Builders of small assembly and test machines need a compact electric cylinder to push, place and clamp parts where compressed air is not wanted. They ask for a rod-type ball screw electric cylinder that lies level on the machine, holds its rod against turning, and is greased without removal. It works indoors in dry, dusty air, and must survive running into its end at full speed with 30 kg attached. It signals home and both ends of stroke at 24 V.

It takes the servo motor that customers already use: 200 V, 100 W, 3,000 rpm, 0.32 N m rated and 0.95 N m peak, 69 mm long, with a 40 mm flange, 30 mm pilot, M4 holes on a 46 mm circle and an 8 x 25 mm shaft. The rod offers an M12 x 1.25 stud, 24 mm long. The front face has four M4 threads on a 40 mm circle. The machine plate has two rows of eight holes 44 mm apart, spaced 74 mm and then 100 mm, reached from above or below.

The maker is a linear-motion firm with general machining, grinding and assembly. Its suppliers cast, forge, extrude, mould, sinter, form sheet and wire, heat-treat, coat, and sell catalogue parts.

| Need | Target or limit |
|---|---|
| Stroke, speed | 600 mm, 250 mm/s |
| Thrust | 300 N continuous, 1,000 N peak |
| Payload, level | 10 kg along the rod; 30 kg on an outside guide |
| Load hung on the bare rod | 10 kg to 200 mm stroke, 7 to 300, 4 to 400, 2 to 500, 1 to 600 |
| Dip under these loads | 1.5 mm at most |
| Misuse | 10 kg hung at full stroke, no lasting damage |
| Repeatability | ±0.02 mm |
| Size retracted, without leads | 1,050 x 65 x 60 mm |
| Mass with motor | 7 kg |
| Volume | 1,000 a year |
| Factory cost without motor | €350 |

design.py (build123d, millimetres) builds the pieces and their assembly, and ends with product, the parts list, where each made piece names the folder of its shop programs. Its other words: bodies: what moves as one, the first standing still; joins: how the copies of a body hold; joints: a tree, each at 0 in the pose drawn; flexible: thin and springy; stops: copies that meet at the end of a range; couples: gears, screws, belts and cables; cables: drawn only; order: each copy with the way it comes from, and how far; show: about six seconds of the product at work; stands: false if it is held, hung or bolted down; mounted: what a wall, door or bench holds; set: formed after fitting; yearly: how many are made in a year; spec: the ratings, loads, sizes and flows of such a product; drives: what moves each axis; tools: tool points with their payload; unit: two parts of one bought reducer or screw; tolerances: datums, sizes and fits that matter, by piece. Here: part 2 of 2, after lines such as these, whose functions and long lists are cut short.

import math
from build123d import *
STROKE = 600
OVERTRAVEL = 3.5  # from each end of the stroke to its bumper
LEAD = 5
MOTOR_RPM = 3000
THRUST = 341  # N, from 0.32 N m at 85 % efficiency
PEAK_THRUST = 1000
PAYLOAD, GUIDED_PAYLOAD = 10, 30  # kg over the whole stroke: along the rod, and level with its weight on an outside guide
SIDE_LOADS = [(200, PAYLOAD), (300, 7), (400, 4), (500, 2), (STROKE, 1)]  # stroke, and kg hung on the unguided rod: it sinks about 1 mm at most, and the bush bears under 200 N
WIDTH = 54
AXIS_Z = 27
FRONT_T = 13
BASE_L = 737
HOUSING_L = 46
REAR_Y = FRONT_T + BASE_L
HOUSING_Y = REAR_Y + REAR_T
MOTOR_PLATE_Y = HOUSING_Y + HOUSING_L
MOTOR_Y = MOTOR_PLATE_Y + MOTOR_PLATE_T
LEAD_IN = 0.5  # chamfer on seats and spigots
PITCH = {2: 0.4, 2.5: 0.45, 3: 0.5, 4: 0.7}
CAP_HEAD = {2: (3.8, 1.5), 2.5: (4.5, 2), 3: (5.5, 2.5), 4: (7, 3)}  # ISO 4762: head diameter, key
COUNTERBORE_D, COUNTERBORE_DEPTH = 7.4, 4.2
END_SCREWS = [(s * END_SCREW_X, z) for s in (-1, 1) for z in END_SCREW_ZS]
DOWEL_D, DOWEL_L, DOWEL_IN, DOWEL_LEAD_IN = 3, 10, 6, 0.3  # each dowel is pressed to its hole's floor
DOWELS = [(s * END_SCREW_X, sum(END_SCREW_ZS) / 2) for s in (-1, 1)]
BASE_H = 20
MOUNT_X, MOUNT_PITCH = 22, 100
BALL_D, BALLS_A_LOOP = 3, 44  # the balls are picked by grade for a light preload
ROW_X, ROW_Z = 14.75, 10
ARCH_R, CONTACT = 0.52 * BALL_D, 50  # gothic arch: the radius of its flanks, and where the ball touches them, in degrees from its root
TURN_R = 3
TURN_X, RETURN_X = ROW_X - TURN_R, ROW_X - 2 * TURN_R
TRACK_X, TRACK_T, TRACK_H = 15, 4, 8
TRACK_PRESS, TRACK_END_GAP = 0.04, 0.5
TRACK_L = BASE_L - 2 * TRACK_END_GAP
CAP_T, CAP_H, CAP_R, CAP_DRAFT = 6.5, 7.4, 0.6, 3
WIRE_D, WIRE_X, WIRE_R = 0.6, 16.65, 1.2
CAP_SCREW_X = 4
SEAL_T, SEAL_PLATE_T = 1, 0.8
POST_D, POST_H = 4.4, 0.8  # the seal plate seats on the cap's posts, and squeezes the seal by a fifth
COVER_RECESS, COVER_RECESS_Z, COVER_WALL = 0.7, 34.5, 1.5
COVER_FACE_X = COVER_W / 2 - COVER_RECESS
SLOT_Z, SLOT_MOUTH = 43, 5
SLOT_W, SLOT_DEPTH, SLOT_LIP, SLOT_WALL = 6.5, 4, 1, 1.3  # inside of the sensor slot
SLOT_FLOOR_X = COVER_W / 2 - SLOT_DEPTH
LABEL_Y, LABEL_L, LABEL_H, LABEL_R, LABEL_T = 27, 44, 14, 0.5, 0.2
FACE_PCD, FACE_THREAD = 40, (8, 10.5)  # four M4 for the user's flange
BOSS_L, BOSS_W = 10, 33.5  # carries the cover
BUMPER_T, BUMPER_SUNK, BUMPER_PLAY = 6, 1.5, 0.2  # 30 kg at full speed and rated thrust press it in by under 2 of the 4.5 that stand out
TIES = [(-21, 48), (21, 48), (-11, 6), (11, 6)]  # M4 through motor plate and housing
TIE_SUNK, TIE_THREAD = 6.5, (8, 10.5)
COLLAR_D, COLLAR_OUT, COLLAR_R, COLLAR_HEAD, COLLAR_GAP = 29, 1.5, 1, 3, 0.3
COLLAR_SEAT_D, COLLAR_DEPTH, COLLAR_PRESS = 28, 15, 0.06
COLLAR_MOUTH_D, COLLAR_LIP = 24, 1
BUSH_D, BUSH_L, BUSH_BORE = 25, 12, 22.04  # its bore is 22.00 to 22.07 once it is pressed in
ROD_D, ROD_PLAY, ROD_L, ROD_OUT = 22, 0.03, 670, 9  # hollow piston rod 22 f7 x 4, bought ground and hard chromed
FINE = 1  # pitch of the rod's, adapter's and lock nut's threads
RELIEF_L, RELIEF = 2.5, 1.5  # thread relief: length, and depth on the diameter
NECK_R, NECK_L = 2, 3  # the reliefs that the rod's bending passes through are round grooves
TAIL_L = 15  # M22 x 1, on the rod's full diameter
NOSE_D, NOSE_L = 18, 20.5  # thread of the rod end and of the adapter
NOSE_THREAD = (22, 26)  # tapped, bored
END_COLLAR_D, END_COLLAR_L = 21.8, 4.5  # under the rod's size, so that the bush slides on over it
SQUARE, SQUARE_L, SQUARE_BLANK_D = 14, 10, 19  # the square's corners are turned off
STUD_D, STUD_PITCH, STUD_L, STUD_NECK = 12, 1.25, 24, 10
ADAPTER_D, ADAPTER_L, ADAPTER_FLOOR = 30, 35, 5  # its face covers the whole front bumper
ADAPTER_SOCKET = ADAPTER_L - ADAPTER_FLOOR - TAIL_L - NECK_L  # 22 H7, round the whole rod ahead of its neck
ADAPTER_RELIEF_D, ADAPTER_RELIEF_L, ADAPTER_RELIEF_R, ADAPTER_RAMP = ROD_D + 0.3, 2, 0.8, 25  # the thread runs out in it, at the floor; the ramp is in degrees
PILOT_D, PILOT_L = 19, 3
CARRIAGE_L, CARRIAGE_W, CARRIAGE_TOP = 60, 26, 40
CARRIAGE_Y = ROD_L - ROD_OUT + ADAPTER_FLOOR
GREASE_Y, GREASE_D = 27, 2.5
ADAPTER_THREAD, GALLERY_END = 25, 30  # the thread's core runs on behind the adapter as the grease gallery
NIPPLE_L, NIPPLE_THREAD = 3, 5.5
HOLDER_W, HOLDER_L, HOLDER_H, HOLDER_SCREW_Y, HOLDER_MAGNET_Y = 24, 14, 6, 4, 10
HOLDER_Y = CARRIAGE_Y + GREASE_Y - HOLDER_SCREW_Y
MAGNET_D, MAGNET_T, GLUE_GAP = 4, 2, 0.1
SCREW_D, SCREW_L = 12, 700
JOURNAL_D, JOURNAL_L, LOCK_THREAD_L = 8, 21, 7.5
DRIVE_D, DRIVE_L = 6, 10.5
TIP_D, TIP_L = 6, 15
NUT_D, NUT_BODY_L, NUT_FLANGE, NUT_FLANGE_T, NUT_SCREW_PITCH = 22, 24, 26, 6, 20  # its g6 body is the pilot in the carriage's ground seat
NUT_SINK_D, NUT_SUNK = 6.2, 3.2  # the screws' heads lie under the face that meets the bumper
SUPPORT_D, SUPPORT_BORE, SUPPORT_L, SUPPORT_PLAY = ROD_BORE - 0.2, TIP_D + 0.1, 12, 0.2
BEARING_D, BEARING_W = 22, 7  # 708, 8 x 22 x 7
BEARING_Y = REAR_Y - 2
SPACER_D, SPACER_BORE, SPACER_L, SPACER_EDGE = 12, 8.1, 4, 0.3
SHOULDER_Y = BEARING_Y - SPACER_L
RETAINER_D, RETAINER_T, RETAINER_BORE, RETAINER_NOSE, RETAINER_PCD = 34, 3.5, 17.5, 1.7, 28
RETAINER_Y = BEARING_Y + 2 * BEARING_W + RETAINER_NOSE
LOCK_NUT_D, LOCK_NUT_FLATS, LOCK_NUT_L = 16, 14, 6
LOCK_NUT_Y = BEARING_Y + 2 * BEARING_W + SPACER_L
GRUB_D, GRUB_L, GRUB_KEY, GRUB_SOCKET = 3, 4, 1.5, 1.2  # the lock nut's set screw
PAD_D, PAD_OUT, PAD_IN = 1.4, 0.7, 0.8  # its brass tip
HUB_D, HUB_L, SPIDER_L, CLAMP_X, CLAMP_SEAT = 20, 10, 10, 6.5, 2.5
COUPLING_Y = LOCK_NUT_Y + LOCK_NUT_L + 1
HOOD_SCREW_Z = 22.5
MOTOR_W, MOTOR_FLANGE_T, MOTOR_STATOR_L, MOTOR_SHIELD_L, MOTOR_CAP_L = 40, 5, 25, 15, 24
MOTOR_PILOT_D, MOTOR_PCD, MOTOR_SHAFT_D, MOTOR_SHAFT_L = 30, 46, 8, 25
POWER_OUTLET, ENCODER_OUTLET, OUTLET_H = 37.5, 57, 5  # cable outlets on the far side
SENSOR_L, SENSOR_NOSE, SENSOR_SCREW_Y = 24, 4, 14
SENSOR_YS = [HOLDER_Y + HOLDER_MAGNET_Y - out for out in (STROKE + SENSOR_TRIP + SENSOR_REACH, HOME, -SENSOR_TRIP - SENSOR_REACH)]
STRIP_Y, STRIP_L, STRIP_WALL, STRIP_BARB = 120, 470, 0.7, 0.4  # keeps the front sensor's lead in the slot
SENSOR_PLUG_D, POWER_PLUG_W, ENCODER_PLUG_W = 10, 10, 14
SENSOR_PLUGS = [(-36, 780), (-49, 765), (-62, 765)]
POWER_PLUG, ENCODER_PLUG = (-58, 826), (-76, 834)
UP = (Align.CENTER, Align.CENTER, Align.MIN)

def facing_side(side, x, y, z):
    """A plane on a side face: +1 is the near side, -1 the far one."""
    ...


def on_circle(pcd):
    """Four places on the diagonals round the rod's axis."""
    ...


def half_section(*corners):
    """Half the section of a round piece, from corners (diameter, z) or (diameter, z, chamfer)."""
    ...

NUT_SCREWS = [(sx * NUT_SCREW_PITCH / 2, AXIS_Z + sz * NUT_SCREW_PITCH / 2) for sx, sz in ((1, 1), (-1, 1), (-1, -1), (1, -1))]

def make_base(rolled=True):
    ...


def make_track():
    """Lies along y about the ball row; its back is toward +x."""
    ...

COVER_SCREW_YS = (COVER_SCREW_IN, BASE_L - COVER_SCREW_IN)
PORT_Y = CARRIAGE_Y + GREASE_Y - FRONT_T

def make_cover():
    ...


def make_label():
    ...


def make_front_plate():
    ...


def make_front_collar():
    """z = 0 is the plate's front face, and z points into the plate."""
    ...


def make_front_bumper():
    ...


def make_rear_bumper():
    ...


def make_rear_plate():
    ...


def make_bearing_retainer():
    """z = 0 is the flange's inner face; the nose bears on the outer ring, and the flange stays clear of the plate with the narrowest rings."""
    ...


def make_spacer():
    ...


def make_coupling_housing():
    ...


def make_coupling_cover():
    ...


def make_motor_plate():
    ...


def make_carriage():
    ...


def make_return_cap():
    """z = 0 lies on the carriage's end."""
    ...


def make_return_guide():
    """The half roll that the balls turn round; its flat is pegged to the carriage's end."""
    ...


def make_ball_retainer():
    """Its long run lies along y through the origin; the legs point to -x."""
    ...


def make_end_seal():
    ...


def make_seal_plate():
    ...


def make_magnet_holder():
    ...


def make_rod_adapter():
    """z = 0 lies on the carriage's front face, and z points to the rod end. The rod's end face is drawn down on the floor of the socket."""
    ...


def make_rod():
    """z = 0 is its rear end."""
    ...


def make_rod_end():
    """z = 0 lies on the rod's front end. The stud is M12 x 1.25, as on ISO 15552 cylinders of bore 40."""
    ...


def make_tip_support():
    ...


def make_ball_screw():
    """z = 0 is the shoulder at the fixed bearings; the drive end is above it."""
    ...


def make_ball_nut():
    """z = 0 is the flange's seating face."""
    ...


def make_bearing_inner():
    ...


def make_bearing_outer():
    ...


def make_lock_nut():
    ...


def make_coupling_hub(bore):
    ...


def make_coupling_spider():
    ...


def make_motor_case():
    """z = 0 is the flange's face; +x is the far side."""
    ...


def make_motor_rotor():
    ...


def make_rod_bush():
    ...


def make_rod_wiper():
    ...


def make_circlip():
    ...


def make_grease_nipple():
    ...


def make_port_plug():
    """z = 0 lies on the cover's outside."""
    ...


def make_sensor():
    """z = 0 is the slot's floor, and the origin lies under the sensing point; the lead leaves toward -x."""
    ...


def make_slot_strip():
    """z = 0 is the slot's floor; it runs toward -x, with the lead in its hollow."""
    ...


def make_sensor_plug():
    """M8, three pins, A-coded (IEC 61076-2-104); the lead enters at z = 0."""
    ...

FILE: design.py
def make_motor_plug(width, rows):
    """A latching plug with rows x rows poles at 4.2 pitch; the lead enters at z = 0."""
    with BuildPart() as plug:
        Box(width, width, 14, align=UP)
        with Locations((0, 0, 14)):
            with GridLocations(4.2, 4.2, rows, rows):
                Box(3.6, 3.6, 9, align=UP)
                Cylinder(0.9, 9, align=UP, mode=Mode.SUBTRACT)
        with Locations((0, width / 2 + 1, 6)):  # latch, which also keys it
            Box(4, 2, 14, align=UP)
    return plug.part


def make_cap_screw(d, length):
    head, key = CAP_HEAD[d]
    with BuildPart() as screw:
        revolve(half_section((0, -length), (d, -length, 0.12 * d), (d, 0), (head, 0), (head, d, 0.1 * d), (0, d)))
        with BuildSketch(Plane.XY.offset(d)):
            RegularPolygon(key / 2, 6, major_radius=False)
        extrude(amount=-0.55 * d, mode=Mode.SUBTRACT)
    return screw.part


def make_button_screw(length):
    """ISO 7380 M3."""
    with BuildPart() as screw:
        with BuildSketch(Plane.XZ):
            with BuildLine():
                Polyline((1.3, 1.65), (0, 1.65), (0, -length), (1.15, -length), (1.5, 0.35 - length), (1.5, 0), (2.85, 0), (2.85, 0.25))
                RadiusArc((2.85, 0.25), (1.3, 1.65), -3.2)
            make_face()
        revolve()
        with BuildSketch(Plane.XY.offset(1.65)):
            RegularPolygon(1, 6, major_radius=False)
        extrude(amount=-1.2, mode=Mode.SUBTRACT)
    return screw.part


def make_set_screw(d, length, key):
    with BuildPart() as screw:
        revolve(half_section((0, -length), (d, -length, 0.12 * d), (d, 0), (0, 0)))
        with BuildSketch():
            RegularPolygon(key / 2, 6, major_radius=False)
        extrude(amount=-0.4 * length, mode=Mode.SUBTRACT)
    return screw.part


def make_lock_screw():
    with BuildPart() as screw:
        with Locations((0, 0, PAD_OUT)):
            Cylinder(GRUB_D / 2, GRUB_L - PAD_OUT, align=UP)
        chamfer(screw.edges().filter_by(GeomType.CIRCLE), 0.6 * PITCH[GRUB_D])
        with Locations((0, 0, PAD_OUT)):
            Cylinder(PAD_D / 2, PAD_IN, align=UP, mode=Mode.SUBTRACT)
        with BuildSketch(Plane.XY.offset(GRUB_L)):
            RegularPolygon(GRUB_KEY / 2, 6, major_radius=False)
        extrude(amount=-GRUB_SOCKET, mode=Mode.SUBTRACT)
    return screw.part


def make_lock_screw_tip():
    with BuildPart() as tip:
        Cylinder(PAD_D / 2, PAD_OUT + PAD_IN, align=UP)
        chamfer(tip.edges().sort_by(Axis.Z)[0], 0.08 * PAD_D)
    return tip.part


def make_pin(d, length, lead_in):
    with BuildPart() as pin:
        Cylinder(d / 2, length, align=UP)
        chamfer(pin.edges().filter_by(GeomType.CIRCLE), lead_in)
    return pin.part


def make_ball():
    with BuildPart() as ball:
        Sphere(BALL_D / 2)
    return ball.part


# ---------------------------------------------------------------- places


def forward(y, x=0, z=AXIS_Z):
    """Lays a round piece's z toward the rod end."""
    return Location((x, y, z), (90, 0, 0))


def rearward(y, x=0, z=AXIS_Z):
    """Lays a round piece's z toward the motor."""
    return Location((x, y, z), (90, 180, 0))


def carriage_ends(out, x=0):
    """A place on the front and on the rear end of the carriage, at the height of the balls."""
    return [forward(CARRIAGE_Y - out, x, ROW_Z), rearward(CARRIAGE_Y + CARRIAGE_L + out, x, ROW_Z)]


HALF_LOOP = CARRIAGE_L + math.pi * TURN_R
BALL_STATIONS = [(k + 0.5) * 2 * HALF_LOOP / BALLS_A_LOOP for k in range(BALLS_A_LOOP)]


def on_loop(side, station):
    """A place on a ball loop, so far from the front of its loaded run: rearward, round the turn, and forward through the return passage."""
    half, s = divmod(station % (2 * HALF_LOOP), HALF_LOOP)
    angle = max(s - CARRIAGE_L, 0) / TURN_R
    across, along = TURN_R * math.cos(angle), min(s, CARRIAGE_L) - CARRIAGE_L / 2 + TURN_R * math.sin(angle)
    way = -1 if half else 1
    return Vector(side * (TURN_X + way * across), CARRIAGE_Y + CARRIAGE_L / 2 + way * along, ROW_Z)


NUT_Y = CARRIAGE_Y + CARRIAGE_L
TIP_Y = SHOULDER_Y - SCREW_L
SEALED = CAP_T + POST_H + SEAL_PLATE_T
HUB_PLACES = [rearward(COUPLING_Y), forward(COUPLING_Y + 2 * HUB_L + SPIDER_L)]
LOCK_SCREW_PLACE = Location((0, LOCK_NUT_Y + LOCK_NUT_L / 2, AXIS_Z + JOURNAL_D / 2))
SENSOR_PLACES = [facing_side(-1, SLOT_FLOOR_X, y, SLOT_Z).location for y in SENSOR_YS]

if __name__ == "__main__":
    track, dowel, spacer, ball = make_track(), make_pin(DOWEL_D, DOWEL_L, 0.3), make_spacer(), make_ball()
    cap, guide, wire, seal, seal_plate = make_return_cap(), make_return_guide(), make_ball_retainer(), make_end_seal(), make_seal_plate()
    inner_ring, outer_ring, magnet = make_bearing_inner(), make_bearing_outer(), make_pin(MAGNET_D, MAGNET_T, 0.15)
    sensor, sensor_screw, sensor_plug = make_sensor(), make_set_screw(2.5, 3, 1.3), make_sensor_plug()
    m2x12, m25x8, m3x10 = make_cap_screw(2, 12), make_cap_screw(2.5, 8), make_cap_screw(3, 10)
    m4x12, m4x16, m4x55 = make_cap_screw(4, 12), make_cap_screw(4, 16), make_cap_screw(4, 55)
    button6, button10 = make_button_screw(6), make_button_screw(10)
    assembly = Compound(children=[
        Location((0, FRONT_T, 0)) * make_base(),  # Base-1
        *[Location((s * ROW_X, FRONT_T + TRACK_END_GAP, ROW_Z), (0, 90 - 90 * s, 0)) * track for s in (-1, 1)],  # Track
        *[place * dowel for x, z in DOWELS for place in (forward(FRONT_T + DOWEL_IN, x, z), rearward(REAR_Y - DOWEL_IN, x, z))],  # Dowel
        Location((0, FRONT_T, 0)) * make_cover(),  # Cover-1
        *[facing_side(s, COVER_FACE_X, FRONT_T + y, AXIS_Z).location * button6 for s in (-1, 1) for y in COVER_SCREW_YS],  # Cover screw
        facing_side(1, COVER_FACE_X, LABEL_Y + LABEL_L / 2, (BASE_H + COVER_RECESS_Z) / 2).location * make_label(),  # Label-1
        facing_side(-1, COVER_FACE_X, FRONT_T + PORT_Y, AXIS_Z).location * make_port_plug(),  # Port plug-1
        Location() * make_front_plate(),  # Front plate-1
        *[forward(COUNTERBORE_DEPTH, x, z) * m4x16 for x, z in END_SCREWS],  # Front plate screw
        rearward(0) * make_front_collar(),  # Front collar-1
        rearward(COLLAR_DEPTH - BUSH_L) * make_rod_bush(),  # Rod bush-1
        rearward(COLLAR_LIP - COLLAR_OUT) * make_rod_wiper(),  # Rod wiper-1
        rearward(FRONT_T + BOSS_L - BUMPER_SUNK) * make_front_bumper(),  # Front bumper-1
        Location((0, REAR_Y, 0)) * make_rear_plate(),  # Rear plate-1
        *[rearward(HOUSING_Y - COUNTERBORE_DEPTH, x, z) * m4x16 for x, z in END_SCREWS],  # Rear plate screw
        forward(REAR_Y - BOSS_L + BUMPER_SUNK) * make_rear_bumper(),  # Rear bumper-1
        *[rearward(BEARING_Y + k * BEARING_W) * outer_ring for k in (0, 1)],  # Bearing outer ring
        *[rearward(BEARING_Y + k * BEARING_W) * inner_ring for k in (0, 1)],  # Bearing inner ring
        rearward(RETAINER_Y) * make_bearing_retainer(),  # Bearing retainer-1
        *[rearward(RETAINER_Y + RETAINER_T, x, z) * m3x10 for x, z in on_circle(RETAINER_PCD)],  # Retainer screw
        rearward(SHOULDER_Y) * make_ball_screw(),  # Ball screw-1
        *[rearward(y) * spacer for y in (SHOULDER_Y, LOCK_NUT_Y - SPACER_L)],  # Spacer
        rearward(LOCK_NUT_Y) * make_lock_nut(),  # Lock nut-1
        LOCK_SCREW_PLACE * make_lock_screw(),  # Lock nut set screw-1
        LOCK_SCREW_PLACE * make_lock_screw_tip(),  # Set screw tip-1
        forward(TIP_Y - SUPPORT_PLAY / 2) * make_tip_support(),  # Tip support-1
        forward(TIP_Y - SUPPORT_L - SUPPORT_PLAY) * make_circlip(),  # Circlip-1
        HUB_PLACES[0] * make_coupling_hub(DRIVE_D),  # Coupling screw hub-1
        rearward(COUPLING_Y + HUB_L) * make_coupling_spider(),  # Coupling spider-1
        HUB_PLACES[1] * make_coupling_hub(MOTOR_SHAFT_D),  # Coupling motor hub-1
        *[place * Location((CLAMP_X, CLAMP_SEAT, HUB_L / 2), (-90, 0, 0)) * m25x8 for place in HUB_PLACES],  # Clamp screw
        Location((0, HOUSING_Y, 0)) * make_coupling_housing(),  # Coupling housing-1
        Location((0, HOUSING_Y, 0)) * make_coupling_cover(),  # Coupling cover-1
        *[facing_side(s, WIDTH / 2, HOUSING_Y + HOUSING_L / 2, HOOD_SCREW_Z).location * button6 for s in (-1, 1)],  # Coupling cover screw
        Location((0, MOTOR_PLATE_Y, 0)) * make_motor_plate(),  # Motor plate-1
        *[rearward(MOTOR_Y - TIE_SUNK, x, z) * m4x55 for x, z in TIES],  # Tie screw
        rearward(MOTOR_Y) * make_motor_case(),  # Servo motor-1
        rearward(MOTOR_Y) * make_motor_rotor(),  # Motor rotor-1
        *[rearward(MOTOR_Y + MOTOR_FLANGE_T, x, z) * m4x12 for x, z in on_circle(MOTOR_PCD)[1::2]],  # Motor screw
        Location((0, CARRIAGE_Y, 0)) * make_carriage(),  # Carriage-1
        *[Location(on_loop(s, station)) * ball for s in (-1, 1) for station in BALL_STATIONS],  # Guide ball
        *[place * cap for place in carriage_ends(0)],  # Return cap
        *[place * guide for s in (-1, 1) for place in carriage_ends(0, s * TURN_X)],  # Return guide
        *[Location((s * WIRE_X, CARRIAGE_Y + CARRIAGE_L / 2, ROW_Z), (0, 90 - 90 * s, 0)) * wire for s in (-1, 1)],  # Ball retainer
        *[place * seal for place in carriage_ends(CAP_T)],  # End seal
        *[place * seal_plate for place in carriage_ends(CAP_T + POST_H)],  # Seal plate
        *[place * m2x12 for s in (-1, 1) for place in carriage_ends(SEALED, s * CAP_SCREW_X)],  # Return cap screw
        rearward(NUT_Y) * make_ball_nut(),  # Ball nut-1
        *[rearward(NUT_Y + NUT_FLANGE_T - NUT_SUNK, x, z) * m3x10 for x, z in NUT_SCREWS],  # Ball nut screw
        facing_side(-1, CARRIAGE_W / 2, CARRIAGE_Y + GREASE_Y, AXIS_Z).location * make_grease_nipple(),  # Grease nipple-1
        Location((0, HOLDER_Y, CARRIAGE_TOP)) * make_magnet_holder(),  # Magnet holder-1
        *[Location((s * RETURN_X, CARRIAGE_Y + GREASE_Y, CARRIAGE_TOP + HOLDER_H)) * button10 for s in (-1, 1)],  # Holder screw
        *[facing_side(s, HOLDER_W / 2 - MAGNET_T, HOLDER_Y + HOLDER_MAGNET_Y, SLOT_Z).location * magnet for s in (-1, 1)],  # Magnet
        forward(CARRIAGE_Y) * make_rod_adapter(),  # Rod adapter-1
        forward(CARRIAGE_Y - ADAPTER_FLOOR) * make_rod(),  # Rod-1
        forward(-ROD_OUT) * make_rod_end(),  # Rod end-1
        *[place * sensor for place in SENSOR_PLACES],  # Sensor
        *[place * Location((-SENSOR_SCREW_Y, 0, 3)) * sensor_screw for place in SENSOR_PLACES],  # Sensor set screw
        facing_side(-1, SLOT_FLOOR_X, STRIP_Y, SLOT_Z).location * make_slot_strip(),  # Slot strip-1
        *[rearward(y, x, SENSOR_PLUG_D / 2) * sensor_plug for x, y in SENSOR_PLUGS],  # Sensor plug
        forward(POWER_PLUG[1], POWER_PLUG[0], POWER_PLUG_W / 2) * make_motor_plug(POWER_PLUG_W, 2),  # Power plug-1
        forward(ENCODER_PLUG[1], ENCODER_PLUG[0], ENCODER_PLUG_W / 2) * make_motor_plug(ENCODER_PLUG_W, 3),  # Encoder plug-1
    ])


# ---------------------------------------------------------------- product


def copies(name, count):
    return [f"{name}-{k + 1}" for k in range(count)]


def fill_loop(side):
    """A nozzle in the middle of the loaded run springs the wire aside, and feeds the balls one after another round the closed loop."""
    mouth, copy = min(BALL_STATIONS, key=lambda s: abs(s - CARRIAGE_L / 2)), (side + 1) // 2
    corners = [start + CARRIAGE_L + math.pi * TURN_R * k / 8 for start in (0, HALF_LOOP) for k in range(9)]
    steps = []
    for end, k in sorted(((s if s >= mouth else s + 2 * HALF_LOOP, k) for k, s in enumerate(BALL_STATIONS)), reverse=True):
        way = [on_loop(side, s) for s in (end, *[c for c in reversed(corners) if c < end], mouth)]
        moves = [list(b - a) for a, b in zip(way, way[1:]) if a != b] + [[side * 10, 0, 0]]
        steps.append({"put": [f"Guide ball-{copy * BALLS_A_LOOP + k + 1}"], "path": moves, "aside": {f"Ball retainer-{copy + 1}": [0, 0, -2]}})
    return steps


def thread(male, d, pitch, start, end):
    return {"male": male, "d": d, "pitch": pitch, "from": start, "to": end}


def put(names, way, travel):
    return {"put": names if isinstance(names, list) else [names], "from": way, "travel": travel}


def sensor_lead(y, plug):
    """Out of the slot behind the sensor or the strip, down beside the base, and along the floor to its plug."""
    tail, x, r = y + SENSOR_L - SENSOR_NOSE, -SLOT_FLOOR_X - 1.8, 1.3
    way = [["frame", [x, tail, SLOT_Z], [0, 1, 0]]]
    if tail < STRIP_Y:
        tail = STRIP_Y + STRIP_L + 2
        way += [["frame", [x, tail, SLOT_Z], [0, 1, 0]]]
    way += [["frame", [x - 9, tail + 14, SLOT_Z - 2], [-1, 1, -0.4]]]
    if plug[1] - tail > 120:
        way += [["frame", [plug[0], tail + 70, r + 1], [0, 1, 0]], ["frame", [plug[0], plug[1] - 30, r + 1], [0, 1, 0]]]
    return {"d": 2 * r, "finish": "black rubber", "through": way + [["frame", [*plug, SENSOR_PLUG_D / 2], [0, 1, 0]]]}


def motor_lead(d, outlet, plug, width):
    return {"d": d, "finish": "black rubber", "through": [["frame", [-MOTOR_W / 2 - OUTLET_H, MOTOR_Y + outlet, AXIS_Z], [-1, 0, 0]], ["frame", [*plug, width / 2], [0, -1, 0]]]}


FRONT, REAR, NEAR, FAR, ABOVE = [0, -1, 0], [0, 1, 0], [1, 0, 0], [-1, 0, 0], [0, 0, 1]
TOOL_POINT = [0, -ROD_OUT - END_COLLAR_L - SQUARE_L, AXIS_Z]
SILVER, BLACK = "anodised aluminium", "black anodised"
BALL_SCREW = "ball screw and nut 12 x 5, C7, thread 700 long, square flange, 6.5 kN"
BEARING = "angular contact ball bearing 708, 8 x 22 x 7, matched pair, sealed"
COUPLING = "clamping jaw coupling 20 x 30, bores 6 and 8, 3 N m"
MOTOR = "AC servo motor 40 flange, 200 V 100 W, 0.32 N m, 3000 rpm, with 18-bit absolute encoder"

product = {
    "name": "Rod-type ball screw electric cylinder with embedded tracks",
    "yearly": 1000,
    "pieces": {
        "Base": {"folder": "base", "material": "aluminium 6063-T6", "finish": SILVER, "set": True},
        "Track": {"folder": "track", "material": "bearing steel 100Cr6", "finish": "ground steel"},  # both raceways are ground after the tracks are fast in the base, in one set-up on its sole
        "Cover": {"folder": "cover", "material": "aluminium 6063-T6", "finish": SILVER},
        "Label": {"folder": "label", "material": "PET", "finish": "#2a7ab8 plastic"},
        "Front plate": {"folder": "front_plate", "material": "aluminium 6061-T6", "finish": SILVER},
        "Front collar": {"folder": "front_collar", "material": "stainless steel 303", "finish": "stainless steel"},
        "Front bumper": {"folder": "front_bumper", "material": "TPU", "finish": "black rubber"},  # polyurethane, 90 Shore A
        "Rear bumper": {"folder": "rear_bumper", "material": "TPU", "finish": "black rubber"},  # polyurethane, 90 Shore A
        "Rear plate": {"folder": "rear_plate", "material": "aluminium 6061-T6", "finish": SILVER},
        "Bearing retainer": {"folder": "bearing_retainer", "material": "steel C45", "finish": "blackened steel"},
        "Spacer": {"folder": "spacer", "material": "steel C45", "finish": "ground steel"},
        "Tip support": {"folder": "tip_support", "material": "acetal (POM)", "finish": "white plastic"},
        "Coupling housing": {"folder": "coupling_housing", "material": "aluminium 6063-T6", "finish": BLACK},
        "Coupling cover": {"folder": "coupling_cover", "material": "aluminium 5052-H32", "finish": BLACK},
        "Motor plate": {"folder": "motor_plate", "material": "aluminium 6061-T6", "finish": SILVER},
        "Carriage": {"folder": "carriage", "material": "case-hardening steel 16MnCr5", "finish": "ground steel", "threads": [thread(False, NOSE_D, FINE, [0, PILOT_L + LEAD_IN, AXIS_Z], [0, ADAPTER_THREAD, AXIS_Z])]},
        "Return cap": {"folder": "return_cap", "material": "acetal (POM)", "finish": "#2f7d5b plastic"},
        "Return guide": {"folder": "return_guide", "material": "acetal (POM)", "finish": "#2f7d5b plastic"},
        "Ball retainer": {"folder": "ball_retainer", "material": "stainless spring steel 301", "finish": "stainless steel", "flexible": True},
        "End seal": {"folder": "end_seal", "material": "rubber NBR", "finish": "black rubber"},
        "Seal plate": {"folder": "seal_plate", "material": "stainless steel 304", "finish": "stainless steel"},
        "Magnet holder": {"folder": "magnet_holder", "material": "aluminium 6061-T6", "finish": "aluminium"},
        # adapter, rod and rod end are screwed home to 40 N m with retaining compound, which also fills the socket round the rod;
        # the 12 kN of preload keep the faces at carriage and socket floor shut under the rod's bending
        "Rod adapter": {"folder": "rod_adapter", "material": "steel C45", "finish": "blackened steel", "threads": [
            thread(True, NOSE_D, FINE, [0, 0, -PILOT_L - NECK_L], [0, 0, -PILOT_L - NOSE_L]),
            thread(False, ROD_D, FINE, [0, 0, ADAPTER_FLOOR + TAIL_L], [0, 0, ADAPTER_FLOOR + ADAPTER_RELIEF_L])]},
        "Rod": {"folder": "rod", "material": "steel C45", "finish": "chrome", "threads": [  # its running face is ground and chromed as sold
            thread(True, ROD_D, FINE, [0, 0, 0], [0, 0, TAIL_L]),
            thread(False, NOSE_D, FINE, [0, 0, ROD_L], [0, 0, ROD_L - NOSE_THREAD[0]])]},
        "Rod end": {"folder": "rod_end", "material": "steel C45", "finish": "chrome", "threads": [
            thread(True, NOSE_D, FINE, [0, 0, -RELIEF_L], [0, 0, -NOSE_L]),
            thread(True, STUD_D, STUD_PITCH, [0, 0, END_COLLAR_L + SQUARE_L + RELIEF_L], [0, 0, END_COLLAR_L + SQUARE_L + STUD_L])]},
        "Ball screw": {"bought": BALL_SCREW, "material": "bearing steel", "finish": "bright steel", "grams": 570, "threads": [thread(True, JOURNAL_D, FINE, [0, 0, JOURNAL_L], [0, 0, JOURNAL_L + LOCK_THREAD_L])]},
        "Ball nut": {"bought": BALL_SCREW, "material": "bearing steel", "finish": "grey steel", "grams": 75},  # made to order: a stock nut's 40 flange would not pass between the sensor slots
        "Bearing outer ring": {"bought": BEARING, "material": "bearing steel", "finish": "bright steel", "grams": 9},
        "Bearing inner ring": {"bought": BEARING, "material": "bearing steel", "finish": "bright steel", "grams": 3},
        "Lock nut": {"bought": "precision bearing lock nut M8 x 1, hexagon 14, 6 high", "material": "steel", "finish": "blackened steel", "grams": 6, "threads": [
            thread(False, JOURNAL_D, FINE, [0, 0, 0], [0, 0, LOCK_NUT_L]),
            thread(False, 3, PITCH[3], [0, LOCK_NUT_D / 2, LOCK_NUT_L / 2], [0, JOURNAL_D / 2, LOCK_NUT_L / 2])]},
        "Lock nut set screw": {"bought": "set screw with brass tip M3 x 4, socket 1.5", "material": "steel, 45H", "finish": "black steel", "grams": 0.12, "threads": [thread(True, GRUB_D, PITCH[GRUB_D], [0, 0, PAD_OUT], [0, 0, GRUB_L])]},
        "Set screw tip": {"bought": "set screw with brass tip M3 x 4, socket 1.5", "material": "brass", "finish": "brass", "grams": 0.02},
        "Circlip": {"bought": "shaft circlip DIN 471 6 x 0.7, groove 5.7 x 0.8", "material": "spring steel", "finish": "blackened spring steel", "grams": 0.143, "flexible": True},
        **{name: {"bought": COUPLING, "material": "aluminium", "finish": "aluminium", "grams": 9, "threads": [thread(False, 2.5, PITCH[2.5], [CLAMP_X, -0.5, HUB_L / 2], [CLAMP_X, -7, HUB_L / 2])]} for name in ("Coupling screw hub", "Coupling motor hub")},
        "Coupling spider": {"bought": COUPLING, "material": "polyurethane", "finish": "#c0281e plastic", "grams": 2},
        "Servo motor": {"bought": MOTOR, "material": "aluminium", "finish": "#2a2a2a paint", "grams": 460},
        "Motor rotor": {"bought": MOTOR, "material": "steel", "finish": "bright steel", "grams": 90},
        "Rod bush": {"bought": "wrapped composite bush 22 x 25 x 12", "material": "mild steel strip with sintered bronze and PTFE lining", "finish": "tin-plated steel", "grams": 10},
        "Rod wiper": {"bought": "rod wiper seal 22 x 26 x 2.5, polyurethane", "material": "polyurethane rubber", "finish": "black rubber", "grams": 0.5},
        "Grease nipple": {"bought": "funnel-type grease nipple M3", "material": "brass", "finish": "brass", "grams": 0.4, "threads": [thread(True, 3, PITCH[3], [0, 0, 0], [0, 0, -NIPPLE_L])]},
        "Port plug": {"bought": "blind grommet 8 for a 1.5 wall", "material": "rubber NBR", "finish": "grey rubber", "grams": 0.3},
        "Sensor": {"bought": "magnetic proximity switch for T-slot, NPN, 24 V 100 mA", "material": "PA6", "finish": "black plastic", "grams": 3, "threads": [thread(False, 2.5, PITCH[2.5], [-SENSOR_SCREW_Y, 0, 0.2], [-SENSOR_SCREW_Y, 0, SLOT_DEPTH])]},
        "Slot strip": {"bought": f"cover strip for a {SLOT_MOUTH} T-slot, cut {STRIP_L} long", "material": "TPE", "finish": "grey rubber", "grams": 4},
        "Sensor plug": {"bought": "moulded cable plug M8 A, 3 pins, 60 V, 3 A", "material": "PUR", "finish": "black plastic", "grams": 7},
        "Power plug": {"bought": "motor power plug, 4 poles, keyed, 250 V, 9 A", "material": "PA6", "finish": "white plastic", "grams": 4},
        "Encoder plug": {"bought": "encoder plug, 9 poles, keyed, 50 V, 1 A", "material": "PA6", "finish": "white plastic", "grams": 6},
        "Guide ball": {"bought": "BALL 3"},
        "Magnet": {"bought": "MAGNET 4x2"},
        "Dowel": {"bought": "ISO2338 3x10"},
        "Front plate screw": {"bought": "ISO4762 M4x16", "finish": "stainless steel"},
        "Rear plate screw": {"bought": "ISO4762 M4x16", "finish": "stainless steel"},
        "Tie screw": {"bought": "ISO4762 M4x55"},
        "Motor screw": {"bought": "ISO4762 M4x12"},
        "Retainer screw": {"bought": "ISO4762 M3x10"},  # thread-locked
        "Ball nut screw": {"bought": "ISO4762 M3x10"},  # thread-locked
        "Clamp screw": {"bought": "ISO4762 M2.5x8"},
        "Return cap screw": {"bought": "ISO4762 M2x12"},  # thread-locked, and only snug on the acetal posts
        "Cover screw": {"bought": "ISO7380 M3x6", "finish": "stainless steel"},
        "Coupling cover screw": {"bought": "ISO7380 M3x6", "finish": "stainless steel"},
        "Holder screw": {"bought": "ISO7380 M3x10"},  # thread-locked, which also seals the grease drillings
        "Sensor set screw": {"bought": "ISO4026 M2.5x3"},
    },
    "bodies": {
        "frame": ["Base-1"],
        "rod": [  # the balls circulate in their loops as the carriage moves
            "Carriage-1", "Ball nut-1", "Grease nipple-1", "Magnet holder-1", "Rod adapter-1", "Rod-1", "Rod end-1",
            *copies("Guide ball", 2 * BALLS_A_LOOP), *copies("Return cap", 2), *copies("Return guide", 4), *copies("Ball retainer", 2), *copies("End seal", 2),
            *copies("Seal plate", 2), *copies("Return cap screw", 4), *copies("Ball nut screw", 4), *copies("Holder screw", 2), *copies("Magnet", 2),
        ],
        "screw": [  # the tip support floats between the journal and the rod's bore, and need not turn with the screw
            "Ball screw-1", "Lock nut-1", "Lock nut set screw-1", "Set screw tip-1", "Tip support-1", "Circlip-1", "Coupling screw hub-1", "Coupling spider-1", "Coupling motor hub-1", "Motor rotor-1",
            *copies("Bearing inner ring", 2), *copies("Spacer", 2), *copies("Clamp screw", 2),
        ],
    },
    "joins": [
        *[["Base-1", name, "stake"] for name in copies("Track", 2)],  # pressed in, and the lips rolled over them
        *[[name, "Base-1", "press"] for name in copies("Dowel", 4)],
        *[[name, "Carriage-1", "press"] for name in copies("Return guide", 4) + copies("Return cap", 2)],
        ["Front collar-1", "Front plate-1", "press"],
        ["Rod bush-1", "Front collar-1", "press"],  # sold oversize, it takes its size from the collar
        ["Front bumper-1", "Front plate-1", "glue"],
        ["Rear bumper-1", "Rear plate-1", "glue"],
        ["Label-1", "Cover-1", "glue"],
        ["Port plug-1", "Cover-1", "snap"],
        ["Slot strip-1", "Cover-1", "snap"],
        *[[name, "Magnet holder-1", "glue"] for name in copies("Magnet", 2)],
        ["Circlip-1", "Ball screw-1", "snap"],
        ["Coupling screw hub-1", "Ball screw-1", "clamp"],
        ["Coupling motor hub-1", "Motor rotor-1", "clamp"],
    ],
    "joints": [
        {"name": "stroke", "type": "slide", "on": "frame", "moves": "rod", "at": [0, CARRIAGE_Y, AXIS_Z], "axis": FRONT, "range": [-OVERTRAVEL, STROKE + OVERTRAVEL]},
        {"name": "screw", "type": "hinge", "on": "frame", "moves": "screw", "at": [0, BEARING_Y + BEARING_W, AXIS_Z], "axis": REAR},
    ],
    "stops": [
        {"joint": "stroke", "at": -OVERTRAVEL, "between": ["Ball nut-1", "Rear bumper-1"]},
        {"joint": "stroke", "at": STROKE + OVERTRAVEL, "between": ["Rod adapter-1", "Front bumper-1"]},
    ],
    "couples": [{"follows": "screw", "drive": "stroke", "ratio": 360 / LEAD, "between": ["Ball screw-1", "Ball nut-1"], "unit": True}],

    "drives": [{"joint": "stroke", "by": ["Servo motor-1", "Motor rotor-1"], "rated": THRUST, "peak": PEAK_THRUST, "speed": MOTOR_RPM * LEAD / 60, "brake": False}],
    # The payload acts along the rod. Lying level, its weight goes on an outside guide wherever it is more than SIDE_LOADS allows.
    "tools": [{"on": "Rod end-1", "at": TOOL_POINT, "payload_kg": PAYLOAD}],
    # Supply, all from the servo drive in the machine's cabinet, which is left out
    #   200 V three-phase, 1.3 A rated, 4.7 A peak: drive output U, V, W and earth -> power plug -> 4 x 0.5 mm2 lead -> motor
    #   5 V, 0.15 A and serial data: drive's encoder input -> encoder plug -> shielded lead -> encoder in the motor's cap
    #   24 V, 3 x 10 mA: drive's inputs for front limit, home and rear limit -> M8 plugs -> 3 x 0.14 mm2 leads -> sensors 1, 2 and 3
    #   The cabinet's breaker and the drive's current limit protect motor and leads; the motor's case is earthed through its lead.
    #   The cabinet's stop button has the drive ramp down, and then opens its safe-torque-off input.
    #   This is the version for level mounting, with no brake. The screw runs back under a hanging load, so an upright axis is ordered with the longer brake motor, on the same flange.
    "cables": [
        motor_lead(5, POWER_OUTLET, POWER_PLUG, POWER_PLUG_W),
        motor_lead(5, ENCODER_OUTLET, ENCODER_PLUG, ENCODER_PLUG_W),
        *[sensor_lead(y, plug) for y, plug in zip(SENSOR_YS, SENSOR_PLUGS)],
    ],
    "order": [
        {"put": ["Base-1"]},
        {"put": ["Track-1"], "path": [[6, 0, 0], [0, 0, 30]]},
        {"put": ["Track-2"], "path": [[-6, 0, 0], [0, 0, 30]]},
        # the lips are rolled, and the base goes to the grinder for its raceways
        put(["Dowel-1", "Dowel-3"], FRONT, 15),
        put(["Dowel-2", "Dowel-4"], REAR, 15),
        {"group": "slider", "steps": [
            {"put": ["Carriage-1"]},
            put(["Return guide-1", "Return guide-3"], FRONT, 10),
            put("Return cap-1", FRONT, 15),
            put(["Return guide-2", "Return guide-4"], REAR, 10),
            put("Return cap-2", REAR, 15),
            put("Ball retainer-1", FAR, 10),
            put("Ball retainer-2", NEAR, 10),
            put("End seal-1", FRONT, 10),
            put("Seal plate-1", FRONT, 10),
            put(["Return cap screw-1", "Return cap screw-3"], FRONT, 20),
            put("End seal-2", REAR, 10),
            put("Seal plate-2", REAR, 10),
            put(["Return cap screw-2", "Return cap screw-4"], REAR, 20),
            *fill_loop(-1),
            *fill_loop(1),
            # the carriage is held by its flat sides while nut, adapter, rod and rod end are tightened, so no torque passes the balls
            put("Rod adapter-1", FRONT, 25),
            put(["Ball screw-1", "Ball nut-1"], REAR, SCREW_L + TIP_L),
            put(copies("Ball nut screw", 4), REAR, 20),
            put("Tip support-1", FRONT, 25),
            put("Circlip-1", FRONT, 10),
            put("Rod-1", FRONT, ROD_L),
            put("Rod end-1", FRONT, 25),
            put("Grease nipple-1", FAR, 10),
            put("Magnet holder-1", ABOVE, 10),
            put(copies("Holder screw", 2), ABOVE, 20),
            put("Magnet-1", FAR, 10),
            put("Magnet-2", NEAR, 10),
            put("Spacer-1", REAR, 45),
        ]},
        put("@slider", REAR, REAR_Y + 60),
        {"group": "collar", "steps": [{"put": ["Front collar-1"]}, put("Rod bush-1", REAR, 20), put("Rod wiper-1", FRONT, 10)]},
        {"group": "front end", "steps": [{"put": ["Front plate-1"]}, put("@collar", FRONT, 25), put("Front bumper-1", REAR, 10)]},
        put("@front end", FRONT, 85),
        put(copies("Front plate screw", 4), FRONT, 30),  # tightened with the carriage forward
        {"group": "bearing block", "steps": [
            {"put": ["Rear plate-1"]},
            put("Rear bumper-1", FRONT, 10),
            put(["Bearing outer ring-1", "Bearing inner ring-1"], REAR, 25),
            put(["Bearing outer ring-2", "Bearing inner ring-2"], REAR, 20),
            put("Bearing retainer-1", REAR, 10),
            put(copies("Retainer screw", 4), REAR, 15),
        ]},
        put("@bearing block", REAR, 55),
        put("Spacer-2", REAR, 25),
        put("Lock nut-1", REAR, 25),
        put(["Lock nut set screw-1", "Set screw tip-1"], ABOVE, 30),
        put(copies("Rear plate screw", 4), REAR, 25),  # with the carriage back, the journal has centred the plate on the nut
        put(["Coupling screw hub-1", "Coupling spider-1", "Coupling motor hub-1"], REAR, 20),
        put("Clamp screw-1", ABOVE, 35),  # both clamp screws come loose in their hubs and are only tightened here and below
        put("Coupling housing-1", REAR, 50),
        put("Motor plate-1", REAR, 15),
        put(copies("Tie screw", 4), REAR, 60),
        put(["Servo motor-1", "Motor rotor-1"], REAR, 35),
        {"put": ["Motor screw-1"], "path": [[0, 13, 0], [-15, 0, 15]]},
        {"put": ["Motor screw-2"], "path": [[0, 13, 0], [15, 0, -2]]},
        put("Clamp screw-2", ABOVE, 35),
        put("Coupling cover-1", ABOVE, 60),
        put("Coupling cover screw-1", FAR, 12),
        put("Coupling cover screw-2", NEAR, 12),
        {"group": "cover", "steps": [
            {"put": ["Cover-1"]},
            put("Sensor-1", FRONT, 120),
            put(["Sensor-2", "Sensor-3"], REAR, 120),
            put(copies("Sensor set screw", 3), FAR, 10),
            put("Slot strip-1", FAR, 10),  # over the front sensor's lead
            put("Port plug-1", FAR, 10),
            put("Label-1", NEAR, 10),
        ]},
        put("@cover", ABOVE, 45),
        put(["Cover screw-1", "Cover screw-2"], FAR, 15),
        put(["Cover screw-3", "Cover screw-4"], NEAR, 15),
        put(copies("Sensor plug", 3) + ["Power plug-1", "Encoder plug-1"], ABOVE, 20),
    ],
    "show": [
        {"move": {"stroke": STROKE}, "seconds": 2.6},
        {"move": {"stroke": STROKE}, "seconds": 0.4},
        {"move": {"stroke": 0}, "seconds": 2.6},
    ],
    "tolerances": {
        "Front collar": {"features": [{"at": [(COLLAR_SEAT_D + COLLAR_PRESS) / 2, 0, COLLAR_DEPTH / 2], "size": "h6"}]},
        "Front plate": {"features": [{"at": [0, COLLAR_DEPTH / 2, AXIS_Z], "d": COLLAR_SEAT_D, "size": "H6"}]},
        "Base": {  # floor and roof of both track seats
            "datums": [[MOUNT_X, BASE_L / 2, 0]],
            "features": [{"at": [side * (TRACK_X + TRACK_T / 2), BASE_L / 2, ROW_Z + s * TRACK_H / 2], "place": 0.02} for side in (-1, 1) for s in (-1, 1)]},
        "Track": {  # its flanks; and its raceway as ground in the base, where the gauge over balls varies by 0.01 at most along the length
            "features": [
                *[{"at": [TRACK_X + TRACK_T / 2 - ROW_X, TRACK_L / 2, s * (TRACK_H + TRACK_PRESS) / 2], "place": 0.005} for s in (-1, 1)],
                {"at": [0, TRACK_L / 2, 0], "d": 2 * ARCH_R, "position": 0.01, "ra": 0.2}]},
        "Rod adapter": {"features": [{"at": [0, 0, ADAPTER_L - ADAPTER_SOCKET / 2], "d": ROD_D, "size": "H7"}]},
        "Carriage": {"features": [
            {"at": [0, CARRIAGE_L - NUT_BODY_L / 2, AXIS_Z], "d": NUT_D, "size": "H6", "position": 0.02},
            {"at": [0, PILOT_L / 2, AXIS_Z], "d": PILOT_D, "size": "H6", "position": 0.02},
            *[{"at": [side * ROW_X, CARRIAGE_L / 2, ROW_Z], "d": 2 * ARCH_R, "position": 0.01, "ra": 0.2} for side in (-1, 1)]]},
    },
    "stands": False,
    "mounted": ["Base-1"],
    "spec": {
        "grams": 5500,
        "volts": 200,
        "watts": 100,
        "rpm": MOTOR_RPM,
        "guided_payload_kg": GUIDED_PAYLOAD,
        "side_load_kg": [{"stroke": stroke, "kg": kg} for stroke, kg in SIDE_LOADS],
        "loads": [
            *[{"on": "Rod end-1", "newtons": PEAK_THRUST, "way": way} for way in (REAR, FRONT)],
            {"on": "Rod end-1", "newtons": round(9.81 * PAYLOAD), "way": [0, 0, -1], "at": TOOL_POINT},
        ],
        "mates": [["Rod end-1", "M12x1.25"], ["Front plate-1", f"PCD {FACE_PCD}"], ["Motor plate-1", f"PCD {MOTOR_PCD}"]],
    },
}
